Hi, we need a new unit for the press-transfer jobs. It's a motor-driven clamping gripper on a feed carriage: it grabs the end of an exchangeable tooling rail, locks it and strokes it through the press. We build these to order, one press line per customer, about 40 units a year. The next customer's frame may have other bolt holes, so a change there mustn't cost us new tooling. Aim for about €20,000 to build.

It carries 60 kg at the coupling and clamps with 60 kN. Feed stroke is at least 350 mm, done in half a second, 25 times a minute out and back, with 1500 N available for a short pull when a part sticks. Coupling takes 5 s at most. The rail must stay clamped when power goes, and a runaway at full speed has to stop without wrecking anything. The press control needs to know "released", "in clamping range" and "full force". There's 400 V and 24 V at the frame, with amplifiers in the press cabinet, but no air or hydraulics. Expect drawing oil and scale everywhere. Fitters must be able to take up guide play and open a dead coupling by hand with the unit hanging in the press.

What's fixed: it hangs from six M16 bolts, two rows 345 mm apart, three per row at 163 mm pitch. From that face to the lowest point we have 480 mm, and the hoist allows 140 kg. The tooling rails have a socket for an oblong spigot, 108 x 137 mm with R27 corners, 29 mm deep, and seat on its end. In the middle is a stud with a 37 mm neck and a head 42 mm across and 6 mm thick; the head's neck side lies 44 mm behind the seat. Their ten-contact docking plug sits 92.5 mm to the side of the stud, 15.5 mm below it and 29 mm behind the seat.

**Design reasoning**

**What the rail does to the carriage**

Three cases size the unit.

- *Overhang.* Fully forward, the coupling's seat is 517 mm ahead of the first guide roller. 600 N there, with about 480 N for beam and lock some 150 mm ahead of that roller, gives 382 N m. Over the 315 mm to the last hold-down roller, the beam's rear lifts with 1.21 kN. The guide must hold both ways.
- *Stroke.* 350 mm in 0.5 s needs 4 × 0.35 / 0.5² = 5.6 m/s². Beam, payload and drive inertia come to about 125 kg, so 700 N. The 1500 N pull is the harder demand, but it is short.
- *Clamping.* 60 kN must come from electricity alone and stay when it fails.

**Layout choices**

| Choice | Option | Result |
|---|---|---|
| Feed | Ball screw, 20 mm lead | 1.4 m/s peak means 4200 rpm, plus a driven nut or a motor riding on the beam |
| | Toothed belt | Idlers in the 62 mm between beam and carrier; stretches under 1500 N |
| | **Rack on beam, pinion on carrier** | Stiff; the motor stays still |
| Guide | Ball rails | Scale past a seal jams the ball circuit |
| | **V rails between rollers** | Open flanks, play adjustable |
| Lock | Ball screw, 5 mm lead | Only about 53 N m for 60 kN, but it runs back, so a brake alone would have to hold the rail |
| | **Trapezoidal screw** | 128 N m, locks itself |

The beam slides under a fixed carrier and holds the whole lock inside. The feed motor lies flat on a right-angle gearbox. Standing upright it would fail on height: the gearbox face is at 244 mm, and even a 60 mm in-line gearbox with the 185 mm motor reaches 489 mm.

**Rollers that hold the beam down as well as up**

Twelve 47 mm cam followers, set at 45° in six blocks, carry the rails' lower flanks. In the overhang case the front pair takes about 2.3 kN, or 1.6 kN per roller normal to the flank. One yoke roller per block runs on the upper flank. It sits on an eccentric with 0.4 mm throw, turned and clamped through a hole in the block's outer bevel. Sprung felts in the front and middle blocks oil the rails.

**Feed drive and runaway stop**

The motor's 4.8 N m through 5:1 on a 30 mm pitch radius gives 4.8 × 5 × 0.94 / 0.03 = 750 N continuous, and 2250 N at peak. At 3000 rpm the beam does 1.88 m/s. Working travel is 175 mm forward and 225 mm back.

A runaway brings ½ × 125 × 1.88² = 221 J, plus 2250 N × 25 mm = 56 J from a motor still driving. A 320 J shock absorber at each end takes the 277 J. The mean deceleration of 71 m/s² puts 4.3 kN on the coupling through the payload, well under the clamp force.

**Sixty kilonewtons inside the beam**

Six jaws on a draw pin close round the stud. The pin moves back 12 mm at most. For the first 1.5 mm the jaws stay open, a 45° cone shuts them by 5.4 mm, and the rail is home at about 9 mm. From then on the jaws' heels lie in a cylindrical bore, where load can't open them.

Each jaw carries 10 kN. Its neck of 24 × 7.5 mm sees about 270 MPa, direct pull and bending together. Three jaws of that section would see 540 MPa. The 6 mm pivots carry 10,000 / (2 × 28.3) = 177 MPa in shear.

The screw is Tr 28 x 5. At a friction of 0.1 it needs 128 N m, at 0.15 it needs 168 N m. The motor gives 2.4 × 100 × 0.7 = 168 N m through a strain-wave gear rated 204 N m. The screw's smallest section under pull, 22 mm, carries 158 MPa. The bronze nut is 76 mm long, for 20 MPa on its flanks.

The screw pushes on a roller thrust bearing, disc springs and a steel cartridge, which bears on the front plate and collar. The loop closes in compression, so the beam's walls carry none of it. The springs also give travel that a switch reads as force.

**Pieces, materials and processes**

At 40 a year, tools for castings would eat into the €20,000, so most pieces are cut from stock.

| Pieces | Material | Process and what it asks |
|---|---|---|
| Beam | 6063-T6 | Extruded, then milled: an 840 mm long cavity can't be milled from its ends |
| Rails | 100Cr6 | Milled, hardened, ground; a tongue locates them |
| Roller blocks, front plate, collar, drive mount | 7075-T6 | Milled |
| Stop blocks, rear plate | 6061-T6 | Milled |
| Gear housing, motor flange | 6061-T6 | Turned, bores coaxial |
| Carrier box | S235 | Laser-cut plates, tubes and a bent channel, welded: a new bolt pattern is a new cut file |
| Carrier plate | S355 | Cut, milled steps place the blocks |
| Jaws | 42CrMo4 | Milled, hardened |
| Draw pin, lead screw, hub, eccentrics | 42CrMo4 | Turned, then milled |
| Cam sleeve; black ring | 100Cr6; 42CrMo4 | Turned, hardened, ground |
| Cartridge; stop dogs | C45 | Turned; milled |
| Lead nut | Phosphor bronze | Turned |
| Chain tray, hatch cover, socket plate | 5052 | Laser, bent where needed |

Bought: both motors, gearbox, strain-wave unit, rack, followers, bearings, disc springs, shock absorbers, switches, connectors and energy chain.

**Cables across a moving joint**

Lock power, resolver, switch signals, tooling signals and an earth wire cross in an energy chain, 50 x 21 mm inside with a 75 mm bend radius. All four cables plug into a plate on the beam's side. The feed motor's cables don't move.

**Assembly and service**

The lock is built as one cartridge on the bench and slides into the beam from the front. Rails, rack and rear plate follow. The guide slides on from behind with its eccentrics backed off, then the welded carrier goes on. The gearbox drops in from above and the feed motor enters through the rear wall. A hatch in the beam's top gives access to switches and the nut's grease nipple. Behind a plug in the rear plate, a long hexagon key turns the lock motor by hand. The motor's brake has to be freed first, from a 24 V battery with a plug for the lock motor's socket, which isn't in the model yet. If the brake's wires are broken, the key has to slip the brake, which takes 2.5 N m or more on top.

**Check against the brief**

| Target | Verdict |
|---|---|
| 60 kg at the coupling | To be tested: 1.6 kN per roller worked out, rails not yet proved, so flank pressure and screws must be calculated |
| 60 kN clamping | To be tested: 168 N m covers the 128 N m needed at a friction of 0.1, but leaves no reserve at 0.15 |
| 350 mm in 0.5 s, 25 a minute | Met: 400 mm travel; 700 N for 1.0 s in 2.4 s is 450 N rms against 750 N |
| 1500 N pull | To be tested: the motor gives 2250 N, but the rails' strength at this load is unproved |
| Coupling in 5 s | Met: 9 mm to draw the rail home and 2 mm to load the springs, at 2.5 mm/s, take 4.4 s |
| Stays clamped without power | Met: lead angle 3.6° against a friction angle of 5.9° at 0.1, and a 2.5 N m brake where a thread without friction would need 0.71 N m |
| Runaway stop | To be tested: 277 J is within the absorber's 320 J, but the 11 kN blow through dogs, blocks and guide isn't proved; the dogs' M6 screws need a sum first |
| Three signals | Met: one switch each, at 0 to 1 mm and 6 to 11 mm of stroke and at 1.9 mm of spring travel, the last to be set at a measured 60 kN |
| 400 V and 24 V only | Met: 400 V motors, 24 V brakes and switches, no air |
| Oil and scale | To be tested: felts oil the rails and an O-ring wipes the draw pin's bore, but rack and jaws lie open; covers or scrapers for them must be settled |
| Play taken up in the press | To be tested: on the chain side a tool has only about 115 mm |
| Opened by hand | To be tested: slow, as 2 mm of spring travel and 9 mm of stroke take about 220 turns, with the brake freed from a battery, still to be added, or slipped by the key |
| Height 480 mm | Met: 429 mm |
| Mass 140 kg | To be tested: 126 kg estimated |
| Frame, spigot, stud and plug interfaces | Frame, spigot and plug met: holes 345 x 163 mm, collar 108 x 137 x 29 mm, plug at 92.5, 15.5 and 29 mm. Stud open: hooks and draw pin leave its 6 mm head only 4 mm, so the buyer must confirm a hollow for the pin's nose, or the nose be cut back |
| €20,000 | Not costed; stock-cut parts, the welded box and catalogue drives serve it, but quotes are needed |

Three trade-offs remain. The amplifier may give 190 N m, which at a friction of 0.1 makes 89 kN, so the force switch has to stop the motor first. If it fails, the jaws' necks see 400 MPa, and their root fillets must be worked out for that. Grease that brings thread friction below about 0.06 would end the self-locking and, with the screw alone, could let a 60 kg rail come loose with the power off. So the lock motor has a spring-set brake of 2.5 N m, though it makes the motor 40 mm longer and has to be freed before the lock is opened by hand. Even 89 kN on a thread without friction turns the motor with only 89,000 × 0.005 / (2π × 100) = 0.71 N m. And the six jaws must be banded shut while the cam sleeve goes over them, which is fiddly.

design.py (build123d, millimetres) builds the pieces and their assembly, and ends with product, the parts list, where each made piece names the folder of its shop programs. Its other words: bodies: what moves as one, the first standing still; joins: how the copies of a body hold; joints: a tree, each at 0 in the pose drawn; stops: copies that meet at the end of a range; couples: gears, screws, belts and cables; followers: pushed along until they touch; springs: their two ends; cables: drawn only; order: each copy with the way it comes from, and how far; show: about six seconds of the product at work; stands: false if it is held, hung or bolted down; mounted: what a wall, door or bench holds; part_of: the larger machine; carries: the load of its use; yearly: how many are made in a year; spec: the ratings, loads, sizes and flows of such a product; drives: what moves each axis; tools: tool points with their payload; unit: two parts of one bought reducer or screw. Part 1 of 3:

FILE: design.py
"""Gripper-rail carrier of a press transfer: a beam on V rails with a motorised six-jaw coupling in its end."""
from math import cos, pi, radians, sin, sqrt, tan

from build123d import *


# X runs across the beam, Y backward from the front plate's face, Z up from the beam's underside.
PITCH = {4: 0.7, 5: 0.8, 6: 1, 8: 1.25, 10: 1.5, 16: 1.5, 20: 1.5, 25: 1.5, 27: 1.5}  # M16 and above are fine threads
CLEAR = {4: 4.5, 5: 5.5, 6: 6.6, 8: 9, 10: 11}
CAP_HEAD = {4: (7, 3), 5: (8.5, 4), 6: (10, 5), 8: (13, 6), 10: (16, 8)}  # ISO 4762: head, key
FLAT_HEAD = 8.96  # ISO 10642 M4
LEAD_IN, REAM_STOCK, REAM_RUNOUT = 0.5, 0.2, 0.6
PRESS, SLIP = 0.02, 0.05  # a dowel's hole is so much under in the piece that keeps it, and so much over in the other

# Beam and end plates
BEAM_HALF, WALL_TOP, EDGE_CHAMFER = 77, 160, 4
BEAM_L, END_T = 840, 20
BEAM_END = END_T + BEAM_L
GROOVE_D, GROOVE_R = 15, 3
EAR_IN, EAR_OUT, EAR_TOP, CHANNEL_Z = 53, 70, 200, 185
SIDE_WALL, TOP_WALL = 10, 15
CAVITY = [(9, 20), (19, 10), (50, 10), (BEAM_HALF - SIDE_WALL, 27), (BEAM_HALF - SIDE_WALL, 137), (54, 150), (54, 162), (46, CHANNEL_Z - TOP_WALL)]
CORNER_X, CORNER_LOW, CORNER_HIGH, CORNER_CBORE = 66, 11, 153, (19, 10.5)
CORNERS = [(side * CORNER_X, z) for z in (CORNER_LOW, CORNER_HIGH) for side in (-1, 1)]
KEEL, KEEL_CBORE = (0, 10), (15, 9)
CORNER_THREAD, KEEL_THREAD = 24, 17
BEAM_DOWELS, DOWEL_DEPTH = [(-30, 177.5), (30, 177.5)], 10.5
GROMMET_Y, GROMMET_Z, GROMMET_L, GROMMET_W = 215, 46, 76, 28  # an M23 plug passes the bare opening
RELEASE_D = 16  # a long hexagon key reaches the lock motor through this plugged hole in the rear plate
HATCH_Y, HATCH, COVER, COVER_T = 147, (60, 102, 8), (92, 118, 6), 3  # width, length, corner; the switches are set and the nut is greased through it
HATCH_SCREWS = [(a * 38, HATCH_Y + b * 50) for a in (-1, 1) for b in (-1, 1)]

# Rails
TIP_X, TIP_Z, RAIL_HALF, RAIL_NOSE = 80, 191, 9, 0.5
TONGUE_W, TONGUE_END_D, TONGUE_PLAY = 10, 2.5, 0.06
TONGUE_D, TONGUE_END_L, TONGUE_CORNER = 7, 7, 4  # behind its ends the tongue is deeper, and holds the threads clear of the hardened flanks
RAIL_SCREW_YS, RAIL_SCREW_X, RAIL_THREAD, RAIL_SPOT = [12.5 + 83.5 * k for k in range(11)], 66, 17.5, 10  # the thread's end counts from the screw's seat
RAIL_TILT = 10  # the screws and the inside of the beam's ears lean, so that a straight driver clears the opposite ear
RAIL_GRIP = (RAIL_SCREW_X - EAR_IN) * cos(radians(RAIL_TILT)) - (TIP_Z - CHANNEL_Z) * sin(radians(RAIL_TILT))

# Roller blocks
BLOCK_Y, BLOCK_L, BLOCKS = 278, 140, 3
BLOCK_GAP = 0.3  # taken off a block's length, so that its dowel places it and not its neighbour
BLOCK_IN, BLOCK_OUT, BLOCK_LOW, BLOCK_TOP = 64, 138, 167, 247
BLOCK_BEVEL, BLOCK_STEP_X, BLOCK_STEP_Z = 11, 133, 233
BLOCK_YS = [BLOCK_Y + BLOCK_L * (k + 0.5) for k in range(BLOCKS)]
ROLLER_D, ROLLER_W, ROLLER_PITCH = 47, 24, 70  # cam follower KR 47
STUD_D, STUD_L, STUD_SEAT, STUD_THROUGH, ROLLER_CHEEK = 20, 40.4, 21, 64, 0.8
SLOPE_GAP = 5  # from the rail's upper flank to the block's slope
SLOPE = Plane((TIP_X + SLOPE_GAP / sqrt(2), 0, TIP_Z + SLOPE_GAP / sqrt(2)), x_dir=(0, 1, 0), z_dir=(-1, 0, -1))
SLOPE_SUM = SLOPE.origin.X + SLOPE.origin.Z
ROLLER_GIVE = 0.03  # the needles' play and the stud's spring, which the counter rollers take up
ROLLER_SEATS = [(side * ROLLER_PITCH / 2, ROLLER_D / 2 - ROLLER_GIVE) for side in (-1, 1)]
BLOCK_SCREWS = [(x, side * ROLLER_PITCH / 2) for x in (81, 125) for side in (-1, 1)]
BLOCK_DOWEL, BLOCK_DOWEL_DEPTH, BLOCK_THREAD = (98, 62), 9, 15
BEVEL_Y = (BLOCK_OUT - BLOCK_BEVEL - BLOCK_LOW - TIP_X + TIP_Z) / sqrt(2)

# One counter roller in each block runs on the rail's upper flank. Its eccentric is set and clamped through the hole in the block's bevel.
COUNTER_BORE, COUNTER_D, COUNTER_W, FLANK_Y = 20, 52, 25, -7  # yoke roller NUTR 2052
POCKET, POCKET_DEPTH = (66, COUNTER_W + 0.2, 8.5), 48  # length, width, corner
ECCENTRIC_D, THROW, ECCENTRIC_TIP, ECCENTRIC_L, ECCENTRIC_THREAD = 21, 0.4, (18, 7), 60, 12  # the throw takes up 0.55 of gauge either way
ECCENTRIC_NOTCH = (4, 3)  # width and depth, for a pin spanner
BEVEL = SLOPE * Plane((0, BEVEL_Y, SLOPE_GAP + ROLLER_GIVE - COUNTER_D / 2), x_dir=(1, 0, 0), z_dir=(0, 1, 0)).location
ECCENTRIC_DEPTH = BEVEL_Y - FLANK_Y + POCKET[1] / 2 + ECCENTRIC_TIP[1]

# Sprung felts oil the rails, and are fed through the carrier plate. The rear pair of blocks has none, as the rails' ends run into it.
OILED_BLOCKS, FELT_D, FELT_L, FELT_BORE, FELT_AT = 2, 8, 15, 8.2, (-52, FLANK_Y)
SPRING_D, SPRING_WIRE, SPRING_COILS, SPRING_L, SPRING_FREE = 6, 0.7, 8, 15, 19
FELT_DEPTH, FELT_MOUTH = FELT_L + SPRING_L - SLOPE_GAP, SLOPE.from_local_coords((*FELT_AT, 0))
OIL_D, OILER_THREAD = 4, 8
OIL_X, OIL_WAY = round(FELT_MOUTH.X + BLOCK_TOP - FELT_MOUTH.Z), (BLOCK_TOP - FELT_MOUTH.Z) * sqrt(2) + OIL_D

# Carrier plate, stops and feed
PLATE_T, PLATE_STEP, PLATE_FAR = 12, 2, 200
DOWEL_SLOT = (9, 8 + SLIP)  # the step places a block sideways, its dowel only lengthwise
PLATE_TOP, PLATE_END = BLOCK_TOP + PLATE_T, BLOCK_Y + BLOCKS * BLOCK_L
PLATE_SCREWS = [(side * x, y + dy) for side in (-1, 1) for y in BLOCK_YS for x, dy in BLOCK_SCREWS]
PLATE_DOWELS = [(side * BLOCK_DOWEL[0], y + side * BLOCK_DOWEL[1]) for side in (-1, 1) for y in BLOCK_YS]
FEED_FORWARD, FEED_BACK = 175, 225
STOP_X, STOP_W, STOP_L, STOP_H, STOP_YS = 28, 36, 110, 58, (365, 585)
STOP_NOTCH, STOP_WALL, STOP_THREAD = (15, 23), 10, 20  # the dog runs into the notch and ends on the wall
STOP_SCREW_YS, STOP_DOWEL_Y, STOP_DOWEL_DEPTH = (-3, 39), 18, 14
BUFFER_D, BUFFER_L, BUFFER_NOSE, BUFFER_ROD, BUFFER_STROKE, BUFFER_Z = 27, 100, (25, 6), 8, 25, 205  # shock absorber M27 x 1.5
BUFFER_PISTON = 18
BUFFER_DEPTH = STOP_L - STOP_NOTCH[0] - STOP_WALL
BUFFER_REACH = STOP_L / 2 - STOP_NOTCH[0] + BUFFER_STROKE
DOG_W, DOG_L, DOG_R, DOG_TOP = 30, 26, 5, 209
DOG_SINK, DOG_CBORE, DOG_SCREWS = 5, (11, 14), [(-8.5, 4), (8.5, 4)]  # the pocket in the beam takes the blow
DOG_H = DOG_TOP - CHANNEL_Z + DOG_SINK
DOG_YS = (STOP_YS[0] - BUFFER_REACH - FEED_BACK - DOG_L / 2, STOP_YS[1] + BUFFER_REACH + FEED_FORWARD + DOG_L / 2)
DOG_HOLES = [(STOP_X + x, middle + way * y) for middle, way in zip(DOG_YS, (1, -1)) for x, y in DOG_SCREWS]
MODULE, PINION_TEETH, BACKLASH, FEED_RATIO = 2, 30, 0.15, 5
PINION_R, PINION_X, PINION_Y, PINION_Z = MODULE * PINION_TEETH / 2, 8, 475, 190
PINION_FACE, PINION_L, PINION_HUB, PINION_BORE, PINION_RECESS = 20, 50, 40, 20, (26, 13.5)
PINION_KEY, PINION_KEY_TOP = 6, 12.8  # DIN 6885 keyway
RACK_SIDE, RACK_TEETH, RACK_Y = 24, 80, 463
RACK_L, RACK_BACK = RACK_TEETH * pi * MODULE, PINION_X - PINION_R + MODULE - RACK_SIDE
RACK_HOLES = [(RACK_BACK + 8, RACK_Y + (k - 1.5) * RACK_L / 4) for k in range(4)]
RACK_DOWELS = [(RACK_BACK + 8, RACK_Y + side * 220) for side in (-1, 1)]  # pressed into the rack's soft back, whose pin holes come drilled and are reamed
RACK_SLOT, RACK_DOWEL_PROUD = (8, 6 + SLIP), 10  # the front dowel places the rack on the beam; the rear one, in a slot, only sets it parallel to the rails
BRUSH_AT, BRUSH_THREAD = (PINION_X - PINION_R, 650), 6  # it oils the rack's teeth
GEARBOX_D, GEARBOX_PILOT, GEARBOX_AXIS, GEARBOX_NECK, GEARBOX_INPUT = 80, 60, 102, 56, 70
FEED_SERVO, LOCK_SERVO = (100, 185, 95, 115, 8), (80, 180, 70, 90, 6)  # flange, length, pilot, bolt circle, screws
SERVO_FLANGE_T, SERVO_PILOT_L, SERVO_ANGLES, SERVO_SHAFT, SERVO_KEY = 8, 3, range(45, 360, 90), (19, 35), 6
INPUT_HUB_D, INPUT_SCREW_Z, SET_SCREW_L = 32, -22, 6
GEARBOX_Z, GEARBOX_HOLES = PINION_Z + PINION_L + 4, [(35 * cos(radians(a)), 35 * sin(radians(a))) for a in range(45, 360, 90)]
MOUNT_SIDE, MOUNT_R, MOUNT_T, MOUNT_D, MOUNT_ROOM, MOUNT_WAY = 110, 8, 8, 92, 82, 94
MOUNT_SCREWS = [(a * (MOUNT_SIDE / 2 - MOUNT_R), b * (MOUNT_SIDE / 2 - MOUNT_R)) for a in (-1, 1) for b in (-1, 1)]
MOUNT_HOLES, MOUNT_DEPTH = [(PINION_X + x, PINION_Y + y) for x, y in MOUNT_SCREWS], PLATE_TOP + MOUNT_T - GEARBOX_Z

# Welded carrier
FOOT_T, TOP_T, WALL_T = 14, 14, 8
FOOT_TOP, WALL_H = PLATE_TOP + FOOT_T, 142
BOX_TOP = FOOT_TOP + WALL_H
FOOT_NEAR, BOX_NEAR, BOX_FAR, BOX_FRONT, BOX_REAR = -118, -58, 222, 328, 694
WING_X, WING_END, WING_FRONT = 180, 303, 290
POST_W, POST_L, POST_WALL, POST_R, POST_YS = BOX_NEAR - FOOT_NEAR, 100, 4, 8, (416, 588)
RIB_D, RIB_XS, RIB_Z = 23, (93, 169), PLATE_TOP + 1
CHANNEL_X, CHANNEL_W, CHANNEL_T, CHANNEL_R = 19, 108, 3, 3
FOOT_WINDOWS, WINDOW_R = [(-14, 350, 145, 675), (-49, 410, 60, 675)], 10
FOOT_SCREWS = [(-101, 498), (-101, 661), (-32, 365), (175, 365), (175, 655)]
FOOT_DOWELS = [(175, 420), (175, 600)]
FOOT_RELIEFS, RELIEF_D = [(x, y) for x, y in PLATE_SCREWS + PLATE_DOWELS if FOOT_NEAR < x < 0 and y > BOX_FRONT], 16
TOP_NEAR, TOP_FAR, TOP_WINDOW = -125, 268, (-49, 350, 200, 672)
HOST_HOLES, HOST_D = [(x, y) for x in (-101, 244) for y in (335, 498, 661)], 18  # for M16
SERVICE_WINDOW, SERVICE_COVER = (-46, 12, 120, 130), (-74, 6, 140, 136)  # in the rear wall; the feed motor goes in and out through it
SERVICE_SCREWS, VENT, VENT_XS = [(x, z) for x in (-66, 132) for z in (24, 118)], (90, 6), range(74, 120, 13)
INLETS = [(x, z) for z in (50, 78) for x in (154, 180)]  # along the wall, above the foot
HAN_YS, HAN_Z, HAN_CUTOUT, HAN_HOLES = (420, 475, 530), 72, (35, 60), (32, 83)  # bulkhead housing size 10 B
M23_YS, M23_Z, RESOLVER_Y = (605, 650), 92, 375

# Protective earth: the coat is masked round each thread, and a toothed washer under the lug bites the bare metal.
BEAM_EARTH, REAR_EARTH, END_EARTH, EARTH_WASHER = (750, 122), (185, 20), (572, 40), (6.4, 11, 0.7)

# Energy chain on the beam's far side. It runs from a tray on the beam to the underside of the carrier plate.
CHAIN_X, CHAIN_R, CHAIN_OUTSIDE, CHAIN_INSIDE, CHAIN_LINKS = 180, 75, (63, 28), (50, 21), 15
CHAIN_BOW_Y, CHAIN_ENDS, CHAIN_TAB, CHAIN_HOLES, CHAIN_CBORE = 475, (595, 620), (26, 7), 22, (9, 4)  # moving and fixed end
CHAIN_SCREWS = [[(CHAIN_X + side * CHAIN_HOLES / 2, y + CHAIN_TAB[0] / 2) for side in (-1, 1)] for y in CHAIN_ENDS]
PANEL_T = 6  # the chain's spacer and the socket plate
CHAIN_TOP = BLOCK_TOP - PLATE_STEP - PANEL_T
CHAIN_FLOOR = CHAIN_TOP - 2 * CHAIN_R - CHAIN_OUTSIDE[1]
CHAIN_Z = CHAIN_FLOOR + CHAIN_OUTSIDE[1] / 2
TRAY_T, TRAY_R, TRAY_W, TRAY_FLANGE, TRAY_LIP, TRAY_Y, TRAY_END = 3, 3, 144, 40, 18, 345, 622
TRAY_Z = CHAIN_FLOOR - TRAY_T
TRAY_SCREWS = [(365 + 118 * k, TRAY_Z + 29) for k in range(3)]
PANEL_Y, PANEL, PANEL_OPENING, SOCKET_PITCH = 754, (176, 64, 6), (144, 40, 8), 36
SOCKET_YS = [PANEL_Y + (k - 1.5) * SOCKET_PITCH for k in range(4)]  # resolver, switches, lock motor, tooling
PANEL_SCREWS = [(PANEL_Y + a * 80, CHAIN_Z + b * 24) for a in (-1, 1) for b in (-1, 1)]
LANES, EARTH_LANE = (171, 180, 189, 199), 159  # the cables' places across the chain

# Coupling face
AXIS_Z = 88
COLLAR_W, COLLAR_H, COLLAR_R, COLLAR_T, COLLAR_ROUND = 108, 137, 27, 29, 3
COLLAR_WALL, COLLAR_FLOOR = 9, 13
BOLT_CIRCLE, BOLT_ANGLES, BOLT_THREAD = 104, (0, 45, 135, 180, 225, 315), 15
FACE_DOWEL_ANGLES, FACE_DOWEL_DEPTH = (22.5, 202.5), 8
RING_D, RING_MOUTH, RING_THROAT, RING_CONE, RING_LIP = 88, 56, 48, 4, 5
RING_FLANGE, RING_ROOM, RING_SEAL_Z, RING_SEAL = 92, 79, 23, (89, 2)
FIT, END_PLAY = 0.03, 0.1  # taken off a spigot, and off the length of what is trapped between shoulders

# Jaws, drawn closed, with their fronts at z = 0. They grip a stud with a neck of 37 and a head of 42 x 6, hollowed to the nose's cone,
# and catch one that is up to 5 short of the nose.
JAWS, JAW_ANGLES, JAW_Y, JAW_SWING, JAW_GAP = 6, range(30, 360, 60), -7, 4, 0.4
JAW_W, JAW_LAND_R, JAW_LAND_L, JAW_TOOTH_R, JAW_HOOK = 24, 20, 10, 19, 13
JAW_BACK, JAW_HEEL_L, JAW_HEEL_STEP, JAW_SHOULDER, JAW_ROOT_R, JAW_SHOULDER_R = 29.5, 9, 1.5, 49, 1.5, 2
PIVOT_R, PIVOT_Y, PIVOT_D, PIVOT_PLAY, EYE_R, EYE_W = 28, 52, 6, 0.05, 6, 10
PIVOT_DEPTH, PIVOT_MOUTH = 9.6, (7, 20)  # the pin's blind hole and its spot face, from the slot's middle
JAW_INNER, JAW_PIVOT = PIVOT_R - EYE_R, PIVOT_Y - JAW_Y
CAM_BORE, CAM_ANGLE, SLEEVE_D, SLEEVE_Y, SLEEVE_END = 70, 45, 84, 1, 44
DWELL, DWELL_ANGLE = 1.5, 5  # the jaws stay open for this first part of the stroke, and are shut at 5.4
HEEL_R = CAM_BORE / 2 - FIT
JAW_OPEN = Pos(PIVOT_R, 0, PIVOT_Y) * Rot(0, -JAW_SWING, 0) * Pos(-PIVOT_R, 0, -JAW_PIVOT)
HEEL_OPEN = (JAW_OPEN * Pos(HEEL_R, 0, JAW_HEEL_L)).position
DWELL_R, DWELL_L = HEEL_OPEN.X - DWELL * tan(radians(DWELL_ANGLE)), HEEL_OPEN.Z + DWELL - SLEEVE_Y
CAM_MOUTH_R = DWELL_R + DWELL_L * tan(radians(DWELL_ANGLE))
CAM_L = DWELL_L + (DWELL_R - CAM_BORE / 2) / tan(radians(CAM_ANGLE))

# Draw pin, nut and lead screw; the _Y sizes are stations along the lock axis, with the lock released.
STROKE, NOSE_Y, NOSE_D, NOSE_CONE = 12, 10, 42, 9
CLAMPED = 9  # the stroke at which a rail is drawn home
HEAD_D, HEAD_END, SLOT_W, SLOT_FLOOR, SLOT_END = 76, 118, 10.1, 21.5, 64
JAW_SPRING_Y, JAW_SPRING_R, JAW_SPRING_BORE = 34, 8, 6.5
WIPER_Y, WIPER = 70, (72, 2.5)
KEY_Y, KEY_L, KEY_W, KEY_FLOOR, KEY_NECK, KEY_TOP, KEY_HEAD_D = 104, 24, 12, 32, 46, 64, 11
KEY_SCREW_Y, KEY_HEAD_Y = (KEY_Y + side * (KEY_L - KEY_W) / 2 for side in (-1, 1))
NUT_Y, NUT_D, NUT_FLANGE_D, NUT_END, NUT_CIRCLE, NUT_CBORE, NUT_THREAD = 58, 38, 75, 134, 57, (14, 8.5), 15  # 20 MPa on its flanks at 60 kN
GREASE_GROOVE = (NUT_D - 2, 4)  # grease goes through key, draw pin and nut to the thread, and along it to the thrust bearings
PIN_BORE_D, PIN_BORE_Y = 29, 42
TR_D, TR_LEAD, TR_CORE, TR_NUT_CORE, TR_NUT_ROOT, TR_PLAY = 28, 5, 22.5, 23, 28.5, 0.1  # ISO 2904 Tr 28 x 5
CENTRE_HOLE = 4  # for the tailstock
TR_END, TR_RELIEF_END, JOURNAL_D, TAIL_D, HEX_AF, HEX_Y, SCREW_END = 150, 162, 30, 25, 19, 264, 287
RELIEF_CORNER, UNDERCUT_R, UNDERCUT_DEPTH = 2.5, 1.25, 0.75  # the thread's relief and the collar's root are rounded, as they carry the pull

# Cartridge and gearing
WEB_Y, WEB_T, WEB_BORE, DISC_BORE = NUT_END + STROKE, 15, 32, 81
DISC, DISC_STACK = (80, 41, 5), 23  # DIN 2093 A 80, two pairs face to face
DISC_SHIM = (63, 80, 1)  # DIN 988, picked from 0.2 to 1.8 to preload the measured stack by 0.4
DISC_Y = WEB_Y + WEB_T + DISC_SHIM[2]
PRESSURE_Y, PRESSURE_T, PRESSURE_FLOOR, FLAG_R = DISC_Y + DISC_STACK, 22, 14, 28
FLAG_Y, FLAG_D = PRESSURE_Y + PRESSURE_FLOOR / 2, 8
THRUST, BACK_THRUST, RADIAL = (30, 52, 16), (25, 42, 11), (25, 47, 12)  # 81206, 81105, 6005
THRUST_Y, SCREW_COLLAR_D, SCREW_COLLAR_T = PRESSURE_Y + PRESSURE_FLOOR, 46, 10
SCREW_COLLAR_Y = THRUST_Y + THRUST[2]
BACK_THRUST_Y = SCREW_COLLAR_Y + SCREW_COLLAR_T
HOUSING_Y, SPIGOT_L, RADIAL_Y, HOUSING_END = PRESSURE_Y + PRESSURE_T, 6, 244, 317
CARTRIDGE_END, CARTRIDGE_D, WAIST_D, WAIST_Y, WAIST_END, HOUSING_D = HOUSING_Y + SPIGOT_L, 120, 98, 45, 201, 124
HOUSING_CIRCLE, HOUSING_ANGLES, HOUSING_CBORE = 110, range(0, 360, 45), (11, 64)
HOUSING_MOUTH, HOUSING_ROOM, HOUSING_ROOM_Y, CIRCLIP = 54, 72, 260, (49.5, 1.85)  # DIN 472 groove for 47
HUB_Y, HUB_D, HUB_T, HUB_RIM = 269, 66, 20, 3
GEAR_Y, GEAR_RATIO = HUB_Y + HUB_T, 100  # strain-wave unit, size 25
GEAR_OUTPUT_D, GEAR_BODY_D, GEAR_FLANGE_D, GEAR_PILOT_D, GEAR_FLANGE_T, GEAR_STEP = 60, 86, 107, 67, 10, 4
GEAR_OUTPUT_CIRCLE, GEAR_CIRCLE, GEAR_ANGLES, GEAR_THREAD = 42, 96, [22.5 + 45 * k for k in range(8)], 14
FLANGE_Y, FLANGE_D, FLANGE_T, FLANGE_BORE, FLANGE_CBORE = HOUSING_END + GEAR_FLANGE_T, 120, 24, 63, (9.5, 5.5)  # the wave generator passes the bore
SET_SCREW_Y, MOTOR_Y = FLANGE_Y + 11, FLANGE_Y + FLANGE_T
MOTOR_END, MOTOR_LEADS, MOTOR_TAIL = MOTOR_Y + LOCK_SERVO[1], [(28, -8), (16, -26)], 12  # resolver and power: up, across

# Switches and tooling connector
SHEET_T, SHEET_R = 2, 2
FLAT_R, FLAT_Y, BRACKET_HALF, BRACKET_H, BRACKET_Y, BRACKET_END = 46, 72, 20, 25, 78, 200
BRACKET_SCREWS, BRACKET_THREAD = [(side * 8, WEB_Y + WEB_T / 2) for side in (-1, 1)], 10
SWITCH_R, SWITCH_L, SWITCH_GAP, SWITCH_SLOT = 61, 30, 1.2, (12.4, 8.4)
# A switch sees its round flag over about 5 mm, and shifts 2 either way in its slot. Released: stroke 0 to 1. Clamping range: 6 to 11. Force: 1.9 of the springs, 60 kN.
SWITCHES = [(1, KEY_HEAD_Y - 1.5, KEY_HEAD_D / 2), (-1, KEY_HEAD_Y + 8.5, KEY_HEAD_D / 2), (-1, FLAG_Y - 4, FLAG_D / 2)]
ELBOW_Z, ELBOW_TAIL = SWITCH_L + 5, 18  # a switch's angled plug
SPLITTER, SPLITTER_R, SPLITTER_XS, SPLITTER_THREAD = (42, 20, 14), 56, (-8, 8), 8  # on a flat of the motor flange
PLUG_X, PLUG_Z, PLUG_W, PLUG_H, PLUG_R, PLUG_WALL = 92.5, 72.5, 27, 81, 6, 2.5
PLUG_L, PLUG_BASE, PLUG_SCREW_ZS = 52, 10, (-28, 28)
CONTACTS, CONTACT_PITCH = 10, 5.6
ANGLE_T, ANGLE_R, ANGLE_LEG, ANGLE_REACH, ANGLE_HOLE, ANGLE_SCREWS = 3, 1.5, 48, 31, 17, [(32, -28), (32, 28)]

DOWN = (Align.CENTER, Align.CENTER, Align.MAX)
UP = (Align.CENTER, Align.CENTER, Align.MIN)


def polar(circle, angles):
    return [(circle / 2 * cos(radians(a)), circle / 2 * sin(radians(a))) for a in angles]


def on_face(circle, angles):
    """A bolt circle round the lock axis, as (x, z); the angles count from the top."""
    return [(x, AXIS_Z + up) for up, x in polar(circle, angles)]


def both_sides(half):
    return half + [(-x, z) for x, z in reversed(half)]


def facing(point, way):
    return Plane(point, z_dir=way).location


def chamfered(points):
    """Corners (u, v), or (u, v, c) for one that is chamfered by c."""
    out = []
    for k, (u, v, *c) in enumerate(points):
        here = Vector(u, v)
        ends = [here + (Vector(points[n % len(points)][:2]) - here).normalized() * c[0] for n in (k - 1, k + 1)] if c else [here]
        out += [(end.X, end.Y) for end in ends]
    return out


def profile(points, plane=Plane.XZ):
    with BuildSketch(plane) as sketch:
        with BuildLine():
            Polyline(chamfered(points), close=True)
        make_face()
    return sketch.sketch


def tube(inner, outer, length, z=0):
    return profile([(inner / 2, z), (outer / 2, z), (outer / 2, z + length), (inner / 2, z + length)])


def blind(d, depth):
    Cylinder(d / 2, depth, align=DOWN, mode=Mode.SUBTRACT)


def core(d):
    return round(d - PITCH[d] + 0.01, 1)


def pilot(d):
    """The stock drill before a reamer."""
    return round(20 * (d - REAM_STOCK)) / 20


def tapped(d, depth):
    """A blind thread, drilled two pitches deeper."""
    blind(d, depth)
    blind(core(d), depth + 2 * PITCH[d])


def reamed(d, depth):
    """A blind dowel hole; the drill goes a little deeper than the reamer."""
    blind(d, depth)
    blind(pilot(d), depth + REAM_RUNOUT)


def counterbored(d, seat):
    Hole(CLEAR[d] / 2)
    blind(*seat)


def seal_groove(d, seal, z):
    """The corners of an O-ring's groove in a shaft of diameter d."""
    half = seal[1] * 0.7
    return [(d / 2, z - half), (seal[0] / 2, z - half), (seal[0] / 2, z + half), (d / 2, z + half)]


# ---------------------------------------------------------------- beam

def beam_outline(seat=EAR_OUT, tongue=TONGUE_D, lean=RAIL_TILT):
    root = (BEAM_HALF - GROOVE_D, WALL_TOP + GROOVE_D)
    low, high = TIP_Z - TONGUE_W / 2, TIP_Z + TONGUE_W / 2
    groove = [(seat, low), (seat - tongue, low), (seat - tongue, high), (seat, high)] if tongue else []
    return both_sides([(BEAM_HALF - EDGE_CHAMFER, 0), (BEAM_HALF, EDGE_CHAMFER), (BEAM_HALF, WALL_TOP), root, (seat, root[1] + seat - root[0]), *groove,
                       (seat, EAR_TOP), (EAR_IN + (EAR_TOP - CHANNEL_Z) * tan(radians(lean)), EAR_TOP), (EAR_IN, CHANNEL_Z)])


def rail_seat(side, y):
    """Under a rail screw's head."""
    way = Vector(-side * cos(radians(RAIL_TILT)), 0, sin(radians(RAIL_TILT)))
    return facing(Vector(side * RAIL_SCREW_X, y, TIP_Z) + way * RAIL_GRIP, way)


def beam_section(**ears):
    with BuildSketch(Plane.XZ) as section:
        Polygon(*beam_outline(**ears), align=None)
        fillet([v for v in section.vertices() if abs(v.Y - WALL_TOP - GROOVE_D) < 0.1], GROOVE_R)
    return section.sketch


SIDE_THREADS = [(6, [*[(PLUG_L + y, PLUG_Z + z) for y, z in ANGLE_SCREWS], *TRAY_SCREWS, BEAM_EARTH]), (5, PANEL_SCREWS)]


def make_beam():
    """Its sizes along Y count from the front plate's face."""
    with BuildPart() as beam:
        extrude(Pos(0, END_T, 0) * beam_section(), -BEAM_L)
        extrude(profile(both_sides(CAVITY)), BEAM_END, dir=(0, 1, 0), mode=Mode.SUBTRACT)
        front, rear = Plane.XZ.offset(-END_T), Plane((0, BEAM_END, 0), x_dir=(-1, 0, 0), z_dir=(0, 1, 0))
        with Locations(front, rear), Locations(*CORNERS):
            tapped(10, CORNER_THREAD)
        with Locations(front):
            with Locations(KEEL):
                tapped(8, KEEL_THREAD)
            with Locations(*BEAM_DOWELS):
                blind(6 - PRESS, DOWEL_DEPTH + REAM_RUNOUT)
        with Locations(*[rail_seat(side, y) for side in (-1, 1) for y in RAIL_SCREW_YS[1:]]):
            blind(CLEAR[5], RAIL_GRIP)
        for d, places in ((6, RACK_HOLES + DOG_HOLES), (4, HATCH_SCREWS)):
            with Locations(*[(x, y, CHANNEL_Z) for x, y in places]):
                blind(d, TOP_WALL)
        with Locations((*RACK_DOWELS[0], CHANNEL_Z)):
            blind(6 + SLIP, DOWEL_DEPTH + REAM_RUNOUT)
        with BuildSketch(Plane.XY.offset(CHANNEL_Z)), Locations(RACK_DOWELS[1]):
            SlotOverall(*RACK_SLOT, rotation=90)
        extrude(amount=-DOWEL_DEPTH, mode=Mode.SUBTRACT)
        with BuildSketch(Plane.XY.offset(CHANNEL_Z)), Locations((0, HATCH_Y)):
            RectangleRounded(*HATCH)
        extrude(amount=-TOP_WALL, mode=Mode.SUBTRACT)
        with BuildSketch(Plane.XY.offset(CHANNEL_Z)), Locations(*[(STOP_X, y) for y in DOG_YS]):
            RectangleRounded(DOG_W, DOG_L, DOG_R)
        extrude(amount=-DOG_SINK, mode=Mode.SUBTRACT)
        side = Plane.YZ.offset(BEAM_HALF)
        for d, places in SIDE_THREADS:
            with Locations(side), Locations(*places):
                blind(d, SIDE_WALL)
        with BuildSketch(side):
            with Locations((GROMMET_Y, GROMMET_Z)):
                SlotOverall(GROMMET_L, GROMMET_W)
            with Locations((PANEL_Y, CHAIN_Z)):
                RectangleRounded(*PANEL_OPENING)
        extrude(amount=-SIDE_WALL, mode=Mode.SUBTRACT)
    return beam.part


def rail_outline(tongue=TONGUE_D):
    back, half = EAR_OUT - TIP_X, (TONGUE_W - TONGUE_PLAY) / 2
    upper = [(-RAIL_NOSE, RAIL_NOSE), (-RAIL_HALF, RAIL_HALF), (back, RAIL_HALF), (back, half), (back - tongue + END_PLAY, half)]
    return upper + [(x, -z) for x, z in reversed(upper)]


RAIL_HOLES = [Pos(-TIP_X, -BEAM_END / 2, -TIP_Z) * rail_seat(1, y) for y in RAIL_SCREW_YS]


def make_rail():
    """The origin is the tip of the V, at half length."""
    with BuildPart() as rail:
        extrude(profile(rail_outline(TONGUE_END_D)), BEAM_END / 2, both=True)
        extrude(profile(rail_outline()), BEAM_END / 2 - TONGUE_END_L, both=True)
        with Locations(*RAIL_HOLES):
            tapped(5, RAIL_THREAD)
    return rail.part


def make_front_plate():
    with BuildPart() as plate:
        extrude(beam_section(tongue=TONGUE_END_D, lean=0), -END_T)
        with BuildSketch(*[Plane.YZ.offset(side * EAR_OUT) for side in (-1, 1)]), Locations((END_T, TIP_Z)):
            RectangleRounded(2 * (END_T - TONGUE_END_L + TONGUE_CORNER), TONGUE_W, TONGUE_CORNER)
        extrude(amount=TONGUE_D, both=True, mode=Mode.SUBTRACT)
        with Locations(Plane.XZ):
            with Locations((0, AXIS_Z)):
                Hole(RING_FLANGE / 2)
            with Locations(*on_face(BOLT_CIRCLE, BOLT_ANGLES)):
                Hole(CLEAR[8] / 2)
            with Locations(*on_face(BOLT_CIRCLE, FACE_DOWEL_ANGLES)):
                Hole((6 - PRESS) / 2)
            with Locations(*CORNERS):
                counterbored(10, CORNER_CBORE)
            with Locations(KEEL):
                counterbored(8, KEEL_CBORE)
        with Locations(*[facing((x, END_T, z), (0, 1, 0)) for x, z in BEAM_DOWELS]):
            reamed(6 + SLIP, DOWEL_DEPTH)
        with Locations(*[rail_seat(side, RAIL_SCREW_YS[0]) for side in (-1, 1)]):
            Cylinder(RAIL_SPOT / 2, RAIL_GRIP, align=UP, mode=Mode.SUBTRACT)
            blind(CLEAR[5], RAIL_GRIP)
        chamfer([e for e in plate.edges().filter_by(GeomType.CIRCLE) if abs(e.radius - RING_FLANGE / 2) < 0.01], LEAD_IN)
    return plate.part


def rear_outline():
    return both_sides([(BEAM_HALF - EDGE_CHAMFER, 0), (BEAM_HALF, EDGE_CHAMFER), (BEAM_HALF, WALL_TOP), (BEAM_HALF + WALL_TOP - CHANNEL_Z, CHANNEL_Z)])


def make_rear_plate():
    """The origin lies in its outer face; its X runs against the beam's."""
    with BuildPart() as plate:
        extrude(profile(rear_outline()), END_T, dir=(0, 1, 0))
        with Locations(Plane.XZ):
            with Locations(*CORNERS):
                counterbored(10, CORNER_CBORE)
            with Locations((0, AXIS_Z)):
                Hole(RELEASE_D / 2)
    return plate.part


def make_hatch_cover():
    with BuildPart() as cover:
        with BuildSketch(), Locations((0, HATCH_Y)):
            RectangleRounded(*COVER)
        extrude(amount=COVER_T)
        with Locations(*[(x, y, COVER_T) for x, y in HATCH_SCREWS]):
            CounterSinkHole(CLEAR[4] / 2, FLAT_HEAD / 2, counter_sink_angle=90)
    return cover.part


def make_stop_dog():
    """Its face toward +Y strikes the buffer."""
    with BuildPart() as dog:
        with BuildSketch():
            RectangleRounded(DOG_W - 2 * FIT, DOG_L - 2 * FIT, DOG_R)
        extrude(amount=DOG_H)
        chamfer(dog.edges().group_by(Axis.Z)[0], LEAD_IN)
        with Locations(*[(x, y, DOG_H) for x, y in DOG_SCREWS]):
            counterbored(6, DOG_CBORE)
    return dog.part


def make_socket_plate():
    """Its X and Y are the beam's Y and Z."""
    with BuildPart() as plate:
        with BuildSketch(), Locations((PANEL_Y, CHAIN_Z)):
            RectangleRounded(*PANEL)
        extrude(amount=PANEL_T)
        for d, places in ((25, [(y, CHAIN_Z) for y in SOCKET_YS]), (CLEAR[5], PANEL_SCREWS)):
            with Locations(*places):
                Hole(d / 2)
    return plate.part


# ---------------------------------------------------------------- coupling; Z is the lock axis, X is up

def make_collar():
    """Z = 0 is its rim."""
    with BuildPart() as collar:
        with BuildSketch():
            RectangleRounded(COLLAR_H, COLLAR_W, COLLAR_R)
        extrude(amount=COLLAR_T)
        fillet(collar.edges().group_by(Axis.Z)[0], COLLAR_ROUND)
        with BuildSketch():
            RectangleRounded(COLLAR_H - 2 * COLLAR_WALL, COLLAR_W - 2 * COLLAR_WALL, COLLAR_R - COLLAR_WALL)
        extrude(amount=COLLAR_T - COLLAR_FLOOR, mode=Mode.SUBTRACT)
        chamfer(collar.faces().sort_by(Axis.Z)[0].inner_wires()[0].edges(), LEAD_IN)
        with Locations((0, 0, COLLAR_T)):
            Hole(RING_D / 2)
            chamfer(collar.faces().sort_by(Axis.Z)[-1].inner_wires()[0].edges(), LEAD_IN)
            with Locations(*polar(BOLT_CIRCLE, BOLT_ANGLES)):
                Hole(CLEAR[8] / 2)
            with Locations(*polar(BOLT_CIRCLE, FACE_DOWEL_ANGLES)):
                reamed(6 + SLIP, FACE_DOWEL_DEPTH)
    return collar.part


RING_L, RING_STEP = COLLAR_FLOOR + END_T - END_PLAY, COLLAR_FLOOR + SLEEVE_Y - END_PLAY
RING_OUTSIDE = [(RING_MOUTH / 2, 0), ((RING_D - FIT) / 2, 0, LEAD_IN), ((RING_D - FIT) / 2, COLLAR_FLOOR), ((RING_FLANGE - FIT) / 2, COLLAR_FLOOR, LEAD_IN),
                *seal_groove(RING_FLANGE - FIT, RING_SEAL, RING_SEAL_Z), ((RING_FLANGE - FIT) / 2, RING_L, LEAD_IN)]
RING_INSIDE = [(SLEEVE_D / 2, RING_L, LEAD_IN), (SLEEVE_D / 2, RING_STEP), (RING_ROOM / 2, RING_STEP), (RING_ROOM / 2, RING_LIP, 1), (RING_THROAT / 2, RING_LIP), (RING_THROAT / 2, RING_CONE)]


def make_black_ring():
    with BuildPart() as ring:
        revolve(profile(RING_OUTSIDE + RING_INSIDE), Axis.Z)
    return ring.part


SLEEVE_L = SLEEVE_END - SLEEVE_Y
SLEEVE_PROFILE = [(CAM_MOUTH_R, 0), ((SLEEVE_D - FIT) / 2, 0, LEAD_IN), ((SLEEVE_D - FIT) / 2, SLEEVE_L, LEAD_IN), (CAM_BORE / 2, SLEEVE_L, LEAD_IN), (CAM_BORE / 2, CAM_L), (DWELL_R, DWELL_L)]


def make_cam_sleeve():
    with BuildPart() as sleeve:
        revolve(profile(SLEEVE_PROFILE), Axis.Z)
    return sleeve.part


JAW_FACET = (JAW_LAND_R - JAW_TOOTH_R) / tan(radians(30))
JAW_HEEL_END = JAW_HEEL_L + JAW_HEEL_STEP / tan(radians(CAM_ANGLE))


def jaw_side():
    """The jaw from the side, with its head left square."""
    front, top = JAW_TOOTH_R * cos(radians(30)) - 1, PIVOT_R + EYE_R
    with BuildSketch(Plane.XZ) as side:
        with BuildLine():
            Polyline((JAW_INNER, JAW_PIVOT), (JAW_INNER, JAW_HOOK), (front, JAW_HOOK), (front, 0), (CAM_BORE / 2 + 1, 0), (CAM_BORE / 2 + 1, JAW_HEEL_END),
                     (JAW_BACK, JAW_HEEL_END), (JAW_BACK, JAW_SHOULDER), (top, JAW_PIVOT - 3), (top, JAW_PIVOT))
            ThreePointArc((top, JAW_PIVOT), (PIVOT_R, JAW_PIVOT + EYE_R), (JAW_INNER, JAW_PIVOT))
        make_face()
        corner = lambda *at: side.vertices().sort_by_distance(at)[0]
        fillet([corner(JAW_INNER, JAW_HOOK), corner(JAW_BACK, JAW_HEEL_END)], JAW_ROOT_R)
        fillet(corner(JAW_BACK, JAW_SHOULDER), EYE_R)
    return side.sketch


def make_jaw():
    with BuildPart() as jaw:
        extrude(jaw_side(), JAW_W / 2, both=True)
        # the head is round inside and out: land, tooth, heel and the heel's ramp
        revolve(profile([(0, 0), (JAW_LAND_R + LEAD_IN, 0), (JAW_LAND_R, LEAD_IN), (JAW_LAND_R, JAW_LAND_L), (JAW_TOOTH_R, JAW_LAND_L + JAW_FACET),
                         (JAW_TOOTH_R, JAW_HOOK + 1), (0, JAW_HOOK + 1)]), Axis.Z, mode=Mode.SUBTRACT)
        revolve(profile([(HEEL_R, 0), (RING_ROOM / 2, 0), (RING_ROOM / 2, JAW_HEEL_END), (HEEL_R - JAW_HEEL_STEP, JAW_HEEL_END), (HEEL_R, JAW_HEEL_L)]), Axis.Z, mode=Mode.SUBTRACT)
        half = radians(180 / JAWS)
        apex = JAW_GAP / 2 / sin(half)
        extrude(profile([(apex, 0), (CAM_BORE, (apex - CAM_BORE) * tan(half)), (CAM_BORE, (CAM_BORE - apex) * tan(half))], Plane.XY), JAW_PIVOT + EYE_R, dir=(0, 0, 1), mode=Mode.INTERSECT)
        # the tongue, with its roots rounded
        with BuildSketch(Plane.YZ), Locations(*[(side * (JAW_W + EYE_W) / 2, JAW_SHOULDER) for side in (-1, 1)]):
            RectangleRounded(JAW_W, JAW_SHOULDER, JAW_SHOULDER_R, align=(Align.CENTER, Align.MIN))
        extrude(amount=CAM_BORE, mode=Mode.SUBTRACT)
        with Locations(Plane.XZ), Locations((PIVOT_R, JAW_PIVOT)):
            Hole((PIVOT_D + PIVOT_PLAY) / 2)
    return jaw.part


def from_station(y, points):
    return [(r, z - y, *c) for r, z, *c in points]


GUIDE_D = HEAD_D - 0.1
PIN_OUTSIDE = from_station(NOSE_Y, [(0, NOSE_Y), (2, NOSE_Y), (NOSE_D / 2, NOSE_Y + NOSE_CONE), (NOSE_D / 2, SLEEVE_END), (GUIDE_D / 2, SLEEVE_END, LEAD_IN),
                                    *seal_groove(GUIDE_D, WIPER, WIPER_Y), (GUIDE_D / 2, HEAD_END, 1)])
PIN_INSIDE = from_station(NOSE_Y, [(NUT_D / 2, HEAD_END, LEAD_IN), (NUT_D / 2, NUT_Y - 1), (PIN_BORE_D / 2, NUT_Y - 1), (PIN_BORE_D / 2, PIN_BORE_Y), (0, PIN_BORE_Y)])


def radial(angle, r, z):
    """A plane r off the lock axis that looks outward; its X runs along the axis."""
    return Plane((r * cos(radians(angle)), r * sin(radians(angle)), z), x_dir=(0, 0, 1), z_dir=(cos(radians(angle)), sin(radians(angle)), 0))


PIVOT_HOLES = [Rot(0, 0, a) * Pos(PIVOT_R, 0, PIVOT_Y - NOSE_Y) * Rot(90, 0, 0) * Pos(0, 0, PIVOT_MOUTH[1]) for a in JAW_ANGLES]


def make_draw_pin():
    with BuildPart() as pin:
        revolve(profile(PIN_OUTSIDE + PIN_INSIDE), Axis.Z)
        with BuildSketch(*[radial(a, SLOT_FLOOR, SLEEVE_END - NOSE_Y) for a in JAW_ANGLES]):
            SlotOverall(2 * (SLOT_END - SLEEVE_END), SLOT_W)
        with BuildSketch(radial(0, KEY_FLOOR, KEY_Y - NOSE_Y)):
            SlotOverall(KEY_L, KEY_W)
        extrude(amount=HEAD_D / 2, mode=Mode.SUBTRACT)
        with Locations(*[radial(a, NOSE_D / 2, JAW_SPRING_Y - NOSE_Y) for a in JAW_ANGLES]):
            blind(JAW_SPRING_BORE, NOSE_D / 2 - JAW_SPRING_R)
        with Locations(*PIVOT_HOLES):
            Cylinder(PIVOT_MOUTH[0] / 2, HEAD_D / 2, align=UP, mode=Mode.SUBTRACT)
            Cone(PIVOT_MOUTH[0] / 2 - 1, PIVOT_MOUTH[0] / 2, 1, align=DOWN, mode=Mode.SUBTRACT)
            reamed(PIVOT_D - PRESS, PIVOT_MOUTH[1] + PIVOT_DEPTH)
        for d, y in ((6, KEY_SCREW_Y), (OIL_D, KEY_HEAD_Y)):
            with Locations(radial(0, KEY_FLOOR, y - NOSE_Y)):
                blind(d, KEY_FLOOR - NUT_D / 2 + 1)
        with Locations(*[(x, y, HEAD_END - NOSE_Y) for x, y in polar(NUT_CIRCLE, JAW_ANGLES)]):
            tapped(8, NUT_THREAD)
    return pin.part


def make_key():
    """It stops the draw pin from turning; its round head is the flag of two switches, and carries the grease nipple."""
    with BuildPart() as key:
        with BuildSketch():
            SlotOverall(KEY_L - FIT, KEY_W - FIT)
        extrude(amount=KEY_NECK - KEY_FLOOR)
        with Locations((KEY_HEAD_Y - KEY_Y, 0, KEY_TOP - KEY_FLOOR)):
            Cylinder(KEY_HEAD_D / 2, KEY_TOP - KEY_NECK, align=DOWN)
            tapped(6, OILER_THREAD)
            Hole(OIL_D / 2)
        chamfer(key.faces().sort_by(Axis.Z)[0].outer_wire().edges(), LEAD_IN)
        with Locations((KEY_SCREW_Y - KEY_Y, 0)):
            Hole(CLEAR[6] / 2)
    return key.part


def groove_width(r, inside):
    """Of the trapezoidal thread's groove at radius r."""
    depth = r - (TR_D - TR_LEAD / 2) / 2
    return TR_LEAD / 2 + TR_PLAY + 2 * tan(radians(15)) * (-depth if inside else depth)


def thread_groove(root, crest):
    """One turn of it, from z = 0 at the X axis."""
    section = [(r, side * groove_width(r, root > crest) / 2) for r, side in ((root, -1), (crest, -1), (crest, 1), (root, 1))]
    with BuildPart() as turn:
        with BuildLine() as path:
            Helix(TR_LEAD, TR_LEAD, root)
        sweep(profile(section), path.wire(), is_frenet=True)
    return turn.part


NUT_L = NUT_END - NUT_Y
NUT_PROFILE = from_station(NUT_Y, [(TR_NUT_CORE / 2, NUT_Y), ((NUT_D - FIT) / 2, NUT_Y, LEAD_IN), ((NUT_D - FIT) / 2, HEAD_END), (NUT_FLANGE_D / 2, HEAD_END, LEAD_IN),
                                   (NUT_FLANGE_D / 2, NUT_END, LEAD_IN), (TR_NUT_CORE / 2, NUT_END)])

def make_lead_nut():
    groove = thread_groove(TR_NUT_ROOT / 2, TR_NUT_CORE / 2 - 0.5)
    with BuildPart() as nut:
        revolve(profile(NUT_PROFILE), Axis.Z)
        with Locations(*[(x, y, NUT_L) for x, y in polar(NUT_CIRCLE, JAW_ANGLES)]):
            counterbored(8, NUT_CBORE)
        revolve(tube(GREASE_GROOVE[0], NUT_D, GREASE_GROOVE[1], KEY_HEAD_Y - NUT_Y - GREASE_GROOVE[1] / 2), Axis.Z, mode=Mode.SUBTRACT)
        with Locations(radial(0, NUT_D / 2, KEY_HEAD_Y - NUT_Y)):
            blind(OIL_D - 1, NUT_D / 2)
        for k in range(-2, NUT_L // TR_LEAD + 1):
            add(Pos(0, 0, (k + 0.5) * TR_LEAD) * groove, mode=Mode.SUBTRACT)
    return nut.part


RELIEF_R, JOURNAL_R, TAIL_R = TR_CORE / 2 - 0.25, (JOURNAL_D - FIT) / 2, (TAIL_D - FIT) / 2
SCREW_PROFILE = from_station(NUT_Y, [(0, NUT_Y + CENTRE_HOLE), (CENTRE_HOLE * tan(radians(30)), NUT_Y), (TR_D / 2, NUT_Y, 3), (TR_D / 2, TR_END), (RELIEF_R, TR_END), (RELIEF_R, TR_RELIEF_END), (JOURNAL_R, TR_RELIEF_END, 1),
                                     (JOURNAL_R, SCREW_COLLAR_Y, UNDERCUT_R - UNDERCUT_DEPTH), (SCREW_COLLAR_D / 2, SCREW_COLLAR_Y, LEAD_IN), (SCREW_COLLAR_D / 2, BACK_THRUST_Y, LEAD_IN), (TAIL_R, BACK_THRUST_Y),
                                     (TAIL_R, HEX_Y, 1), (HEX_AF / sqrt(3), HEX_Y), (HEX_AF / sqrt(3), SCREW_END, 1), (0, SCREW_END)])


def make_lead_screw():
    groove = thread_groove(TR_CORE / 2, TR_D / 2 + 0.5)
    with BuildPart() as screw:
        with BuildSketch(Plane.XZ) as section:
            add(profile(SCREW_PROFILE, Plane.XY))
            fillet([v for v in section.vertices() if abs(v.X - RELIEF_R) < 0.01 and v.Y > 0], RELIEF_CORNER)
            with Locations((JOURNAL_R - UNDERCUT_DEPTH + UNDERCUT_R, SCREW_COLLAR_Y - NUT_Y - UNDERCUT_R)):
                Circle(UNDERCUT_R, mode=Mode.SUBTRACT)
        revolve(axis=Axis.Z)
        with BuildSketch(Plane.XY.offset(HEX_Y - NUT_Y)):
            Circle(TAIL_D)
            RegularPolygon((HEX_AF - 0.1) / 2, 6, major_radius=False, mode=Mode.SUBTRACT)
        extrude(amount=SCREW_END - HEX_Y, mode=Mode.SUBTRACT)
        for k in range(-1, (TR_END - NUT_Y) // TR_LEAD + 2):
            add(Pos(0, 0, k * TR_LEAD) * groove, mode=Mode.SUBTRACT)
    return screw.part


CARTRIDGE_OUTSIDE = from_station(END_T, [(CARTRIDGE_D / 2, END_T, 1), (CARTRIDGE_D / 2, WAIST_Y), (WAIST_D / 2, WAIST_Y), (WAIST_D / 2, WAIST_END),
                                         (HOUSING_D / 2, WAIST_END), (HOUSING_D / 2, CARTRIDGE_END, 1)])
CARTRIDGE_INSIDE = from_station(END_T, [(DISC_BORE / 2, CARTRIDGE_END, LEAD_IN), (DISC_BORE / 2, WEB_Y + WEB_T), (WEB_BORE / 2, WEB_Y + WEB_T), (WEB_BORE / 2, WEB_Y), (HEAD_D / 2, WEB_Y),
                                        (HEAD_D / 2, SLEEVE_END, 1), (SLEEVE_D / 2, SLEEVE_END), (SLEEVE_D / 2, END_T, LEAD_IN)])
KEY_SLOT = (KEY_Y + STROKE / 2, KEY_L + STROKE + 2, KEY_W + 0.04)  # station, length, width
FLAG_SLOT = (FLAG_Y - 1.5, FLAG_D + 4, FLAG_D + 0.2)  # the disc springs give 2 at full force


def make_cartridge():
    with BuildPart() as cartridge:
        revolve(profile(CARTRIDGE_OUTSIDE + CARTRIDGE_INSIDE), Axis.Z)
        with Locations((FLAT_R, 0, FLAT_Y - END_T)):
            Box(WAIST_D, WAIST_D, WAIST_END - FLAT_Y, align=(Align.MIN, Align.CENTER, Align.MIN), mode=Mode.SUBTRACT)
        with BuildSketch(radial(0, FLAT_R, -END_T)):
            for y, length, width in (KEY_SLOT, FLAG_SLOT):
                with Locations((y, 0)):
                    SlotOverall(length, width)
        extrude(amount=HEAD_D / 2 - FLAT_R - 1, mode=Mode.SUBTRACT)
        with Locations(radial(0, FLAT_R, -END_T)), Locations(*[(y, x) for x, y in BRACKET_SCREWS]):
            tapped(5, BRACKET_THREAD)
        with Locations(*[facing((x, y, 0), (0, 0, -1)) for x, y in polar(BOLT_CIRCLE, BOLT_ANGLES)]):
            tapped(8, BOLT_THREAD)
        with Locations(*[facing((x, y, 0), (0, 0, -1)) for x, y in polar(BOLT_CIRCLE, FACE_DOWEL_ANGLES)]):
            reamed(6 + SLIP, FACE_DOWEL_DEPTH)
        with Locations(*[(x, y, CARTRIDGE_END - END_T) for x, y in polar(HOUSING_CIRCLE, HOUSING_ANGLES)]):
            blind(6, CARTRIDGE_END - WAIST_END)
    return cartridge.part


PRESSURE_PROFILE = [(WEB_BORE / 2, 0), (DISC_BORE / 2 - 0.1, 0, LEAD_IN), (DISC_BORE / 2 - 0.1, PRESSURE_T, LEAD_IN), (THRUST[1] / 2, PRESSURE_T, LEAD_IN),
                    (THRUST[1] / 2, PRESSURE_FLOOR), (WEB_BORE / 2, PRESSURE_FLOOR)]


def make_pressure_ring():
    with BuildPart() as ring:
        revolve(profile(PRESSURE_PROFILE), Axis.Z)
        with Locations(radial(0, DISC_BORE / 2, FLAG_Y - PRESSURE_Y)):
            reamed(FLAG_D - PRESS, DISC_BORE / 2 - FLAG_R)
    return ring.part


SEAT_Y, CIRCLIP_Y, GEAR_BODY_Y = BACK_THRUST_Y + BACK_THRUST[2], RADIAL_Y + RADIAL[2], GEAR_Y + GEAR_STEP
SPIGOT_D = DISC_BORE - 0.08
HOUSING_OUTSIDE = from_station(HOUSING_Y, [(SPIGOT_D / 2, HOUSING_Y, LEAD_IN), (SPIGOT_D / 2, CARTRIDGE_END), (HOUSING_D / 2, CARTRIDGE_END, LEAD_IN), (HOUSING_D / 2, HOUSING_END, LEAD_IN)])
HOUSING_INSIDE = from_station(HOUSING_Y, [
    (GEAR_BODY_D / 2, HOUSING_END, LEAD_IN), (GEAR_BODY_D / 2, GEAR_BODY_Y - 1), (HOUSING_ROOM / 2, GEAR_BODY_Y - 1), (HOUSING_ROOM / 2, HOUSING_ROOM_Y), (RADIAL[1] / 2, HOUSING_ROOM_Y, LEAD_IN),
    (RADIAL[1] / 2, CIRCLIP_Y + CIRCLIP[1]), (CIRCLIP[0] / 2, CIRCLIP_Y + CIRCLIP[1]), (CIRCLIP[0] / 2, CIRCLIP_Y), (RADIAL[1] / 2, CIRCLIP_Y), (RADIAL[1] / 2, RADIAL_Y),
    (20, RADIAL_Y), (20, RADIAL_Y - 1), (JOURNAL_D / 2, RADIAL_Y - 1), (JOURNAL_D / 2, SEAT_Y), (BACK_THRUST[1] / 2, SEAT_Y), (BACK_THRUST[1] / 2, SEAT_Y - 5, LEAD_IN),
    (HOUSING_MOUTH / 2, SEAT_Y - 5), (HOUSING_MOUTH / 2, HOUSING_Y, LEAD_IN)])


def make_gear_housing():
    with BuildPart() as housing:
        revolve(profile(HOUSING_OUTSIDE + HOUSING_INSIDE), Axis.Z)
        with Locations((0, 0, HOUSING_END - HOUSING_Y)):
            with Locations(*polar(HOUSING_CIRCLE, HOUSING_ANGLES)):
                counterbored(6, HOUSING_CBORE)
            with Locations(*polar(GEAR_CIRCLE, GEAR_ANGLES)):
                tapped(5, GEAR_THREAD)
    return housing.part


HUB_PROFILE = [(0, 0), (HUB_D / 2, 0, LEAD_IN), (HUB_D / 2, HUB_T + HUB_RIM, LEAD_IN), (GEAR_OUTPUT_D / 2, HUB_T + HUB_RIM, LEAD_IN), (GEAR_OUTPUT_D / 2, HUB_T), (0, HUB_T)]


def make_drive_hub():
    with BuildPart() as hub:
        revolve(profile(HUB_PROFILE), Axis.Z)
        with BuildSketch():
            RegularPolygon(HEX_AF / 2, 6, major_radius=False)
        extrude(amount=HUB_T, mode=Mode.SUBTRACT)
        with Locations(*polar(GEAR_OUTPUT_CIRCLE, GEAR_ANGLES)):
            Hole(CLEAR[8] / 2)
    return hub.part


FLANGE_RECESS = FLANGE_T - SERVO_PILOT_L - 1
FLANGE_PROFILE = [(GEAR_PILOT_D / 2, 0, LEAD_IN), (FLANGE_D / 2, 0, LEAD_IN), (FLANGE_D / 2, FLANGE_T, LEAD_IN), (LOCK_SERVO[2] / 2, FLANGE_T, LEAD_IN), (LOCK_SERVO[2] / 2, FLANGE_RECESS),
                  (FLANGE_BORE / 2, FLANGE_RECESS), (FLANGE_BORE / 2, 8), (GEAR_PILOT_D / 2, 8)]


def make_motor_flange():
    with BuildPart() as flange:
        revolve(profile(FLANGE_PROFILE), Axis.Z)
        with Locations((0, 0, FLANGE_T)):
            with Locations(*polar(GEAR_CIRCLE, GEAR_ANGLES)):
                counterbored(5, FLANGE_CBORE)
            with Locations(*polar(LOCK_SERVO[3], SERVO_ANGLES)):
                Hole(6 / 2)
        with Locations(radial(0, SPLITTER_R, FLANGE_T / 2)):
            Box(FLANGE_T, FLANGE_D, FLANGE_D, align=UP, mode=Mode.SUBTRACT)
            with Locations(*[(0, x) for x in SPLITTER_XS]):
                tapped(4, SPLITTER_THREAD)
    return flange.part


def channel(width, height, t, r):
    """The section of a bent U that stands on z = 0."""
    with BuildSketch(Plane.XZ) as section:
        RectangleRounded(width, 3 * height, r + t, align=(Align.CENTER, Align.MIN))
        with Locations((0, t)):
            RectangleRounded(width - 2 * t, 3 * height, r, align=(Align.CENTER, Align.MIN), mode=Mode.SUBTRACT)
        Rectangle(2 * width, 2 * height, mode=Mode.INTERSECT)
    return section.sketch


BRACKET_WINDOWS = [(y, length + 1, width + 1) for y, length, width in (KEY_SLOT, FLAG_SLOT)]


def make_switch_bracket():
    """Its sizes along Y are stations."""
    with BuildPart() as bracket:
        extrude(Pos(0, BRACKET_Y, 0) * channel(2 * BRACKET_HALF, BRACKET_H, SHEET_T, SHEET_R), BRACKET_END - BRACKET_Y, dir=(0, 1, 0))
        for y, length, width in BRACKET_WINDOWS:
            with BuildSketch(), Locations((0, y)):
                SlotOverall(length, width, rotation=90)
        extrude(amount=SHEET_T, mode=Mode.SUBTRACT)
        with Locations(*BRACKET_SCREWS):
            Hole(CLEAR[5] / 2)
        for side, y, _ in SWITCHES:
            with BuildSketch(Plane.YZ.offset(side * BRACKET_HALF)), Locations((y, SWITCH_R - FLAT_R)):
                SlotOverall(*SWITCH_SLOT)
        extrude(amount=SHEET_T, both=True, mode=Mode.SUBTRACT)
    return bracket.part


def make_connector_bracket():
    """The origin is its outer corner, on the beam's wall."""
    with BuildPart() as bracket:
        with BuildSketch() as section:
            Polygon((0, 0), (ANGLE_REACH, 0), (ANGLE_REACH, ANGLE_T), (ANGLE_T, ANGLE_T), (ANGLE_T, ANGLE_LEG), (0, ANGLE_LEG), align=None)
            fillet(section.vertices().sort_by_distance((ANGLE_T, ANGLE_T))[0], ANGLE_R)
            fillet(section.vertices().sort_by_distance((0, 0))[0], ANGLE_R + ANGLE_T)
        extrude(amount=PLUG_H / 2, both=True)
        with Locations(Plane.YZ), Locations(*ANGLE_SCREWS):
            Hole(CLEAR[6] / 2)
        with Locations(Plane.XZ), Locations((PLUG_X - BEAM_HALF, 0)):
            Hole(ANGLE_HOLE / 2)
            with Locations(*[(0, z) for z in PLUG_SCREW_ZS]):
                Hole(CLEAR[5] / 2)
    return bracket.part
